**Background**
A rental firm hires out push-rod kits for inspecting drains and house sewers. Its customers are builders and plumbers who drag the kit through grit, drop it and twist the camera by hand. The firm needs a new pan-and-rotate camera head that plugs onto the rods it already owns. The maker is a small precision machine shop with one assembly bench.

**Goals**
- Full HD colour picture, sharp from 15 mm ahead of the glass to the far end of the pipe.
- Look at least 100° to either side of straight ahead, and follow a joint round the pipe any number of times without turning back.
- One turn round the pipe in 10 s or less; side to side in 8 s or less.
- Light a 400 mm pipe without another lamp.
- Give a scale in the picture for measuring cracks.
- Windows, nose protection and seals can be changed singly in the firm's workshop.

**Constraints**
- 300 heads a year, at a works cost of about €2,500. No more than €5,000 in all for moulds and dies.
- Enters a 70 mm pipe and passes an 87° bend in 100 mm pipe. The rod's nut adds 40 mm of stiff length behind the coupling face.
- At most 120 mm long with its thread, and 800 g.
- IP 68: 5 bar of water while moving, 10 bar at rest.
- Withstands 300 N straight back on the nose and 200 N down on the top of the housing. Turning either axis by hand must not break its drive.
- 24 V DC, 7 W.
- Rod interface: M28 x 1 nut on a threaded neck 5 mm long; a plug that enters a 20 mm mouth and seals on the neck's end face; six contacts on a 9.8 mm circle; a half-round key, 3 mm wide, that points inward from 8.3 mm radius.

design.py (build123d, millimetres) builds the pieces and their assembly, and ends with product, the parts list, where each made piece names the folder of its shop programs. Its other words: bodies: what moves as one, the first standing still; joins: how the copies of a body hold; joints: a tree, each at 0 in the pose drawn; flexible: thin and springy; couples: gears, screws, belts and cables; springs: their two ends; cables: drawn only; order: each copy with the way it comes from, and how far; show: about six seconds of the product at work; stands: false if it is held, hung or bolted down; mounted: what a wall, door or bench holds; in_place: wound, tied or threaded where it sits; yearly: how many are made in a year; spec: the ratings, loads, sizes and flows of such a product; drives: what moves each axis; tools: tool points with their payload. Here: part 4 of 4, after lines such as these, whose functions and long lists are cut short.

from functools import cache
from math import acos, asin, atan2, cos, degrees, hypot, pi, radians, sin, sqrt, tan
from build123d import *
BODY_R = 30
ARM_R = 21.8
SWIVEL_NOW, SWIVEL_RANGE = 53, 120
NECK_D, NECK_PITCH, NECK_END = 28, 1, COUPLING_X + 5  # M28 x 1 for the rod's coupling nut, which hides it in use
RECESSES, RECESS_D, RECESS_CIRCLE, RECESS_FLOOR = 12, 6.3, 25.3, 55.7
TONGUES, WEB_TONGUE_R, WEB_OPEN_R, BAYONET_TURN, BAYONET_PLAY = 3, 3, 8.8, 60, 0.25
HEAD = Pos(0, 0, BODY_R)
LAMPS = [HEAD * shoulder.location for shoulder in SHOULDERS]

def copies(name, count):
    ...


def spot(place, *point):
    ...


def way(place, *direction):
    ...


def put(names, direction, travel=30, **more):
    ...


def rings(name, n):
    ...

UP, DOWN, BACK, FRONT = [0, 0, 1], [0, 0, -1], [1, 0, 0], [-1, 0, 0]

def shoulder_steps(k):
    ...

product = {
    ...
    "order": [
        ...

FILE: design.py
        put("Pivot seal-1", UP, 50), {"put": ["Pivot glide ring-1"], "in_place": "opened"}, put(copies("Arm dowel", 2), UP), put("Desiccant-1", BACK, 40),
        put("@drum", UP, 55), put("Arm seal-1", UP), put("@arm", UP, 60), put(copies("Arm screw", 4), UP), put("Sensor lead sleeve-1", UP),
        put("@drum gear", UP), put("Drum nut-1", UP), put("@clutch", UP), put("Idler gear-1", UP), put("Idler pin-1", UP),
        put(copies("Sensor spacer", 2), UP), put("Sensor board-1", UP), put(copies("Sensor screw", 2), UP),
        put("Cover seal-1", UP), put("Cover-1", UP), put(copies("Cover screw", 6), UP), put("Bumper-1", FRONT), put(copies("Bumper screw", 2), FRONT),
        put("Upper bumper-1", FRONT), put(copies("Upper bumper screw", 2), FRONT),
        *shoulder_steps(0), *shoulder_steps(1),
        put("Roll seal-1", BACK), {"put": ["Glide ring-1"], "in_place": "opened"},
        put("@roll drive", BACK, 55), put(copies("Spindle screw", 4), BACK), put("@housing", BACK, 40), put(rings("Roll bearing", 1), BACK),
        put("Locknut-1", BACK), put("Base-1", BACK, 40, turn={"at": spot(HEAD, 0, 0, 0), "axis": BACK, "angle": BAYONET_TURN}), put(copies("Base screw", RECESSES), BACK),
        put("@connector", BACK), put("Circlip-1", BACK), put("Coupling seal-1", BACK),
        *[put(f"{name}-{k + 1}", way(LAMPS[k], 0, 0, 1)) for k in (0, 1) for name in ("Plug seal", "Plug")],
    ],
    "show": [
        {"light": True, "move": {"swivel": -SWIVEL_NOW}, "seconds": 0.7},
        {"move": {"focus": 160}, "seconds": 0.4},
        {"move": {"swivel": 90 - SWIVEL_NOW, "focus": -160}, "seconds": 0.9},
        {"move": {"roll": 360}, "seconds": 2.4},
        {"move": {"swivel": -SWIVEL_RANGE - SWIVEL_NOW}, "seconds": 1.2},
        {"move": {"swivel": 0, "focus": 0}, "seconds": 0.9},
    ],
    "stands": False,
    "mounted": ["Base-1"],
    # The length is 100 to the coupling face, and 105 with the thread. IP 68 stands for 5 bar of water at work and 10 at rest
    "spec": {"grams": 680, "size": [ARM_R + NECK_END, 2 * BODY_R, 2 * BODY_R], "volts": 24, "watts": 7, "ip": 68, "mates": [["Base-1", "M28x1"]],
             "loads": [{"on": "Bumper-1", "newtons": 300, "way": BACK}, {"on": "Cover-1", "newtons": 200, "way": DOWN},
                       {"joint": "roll", "newton_metres": 0.9}, {"joint": "swivel", "newton_metres": 0.13}]},
}
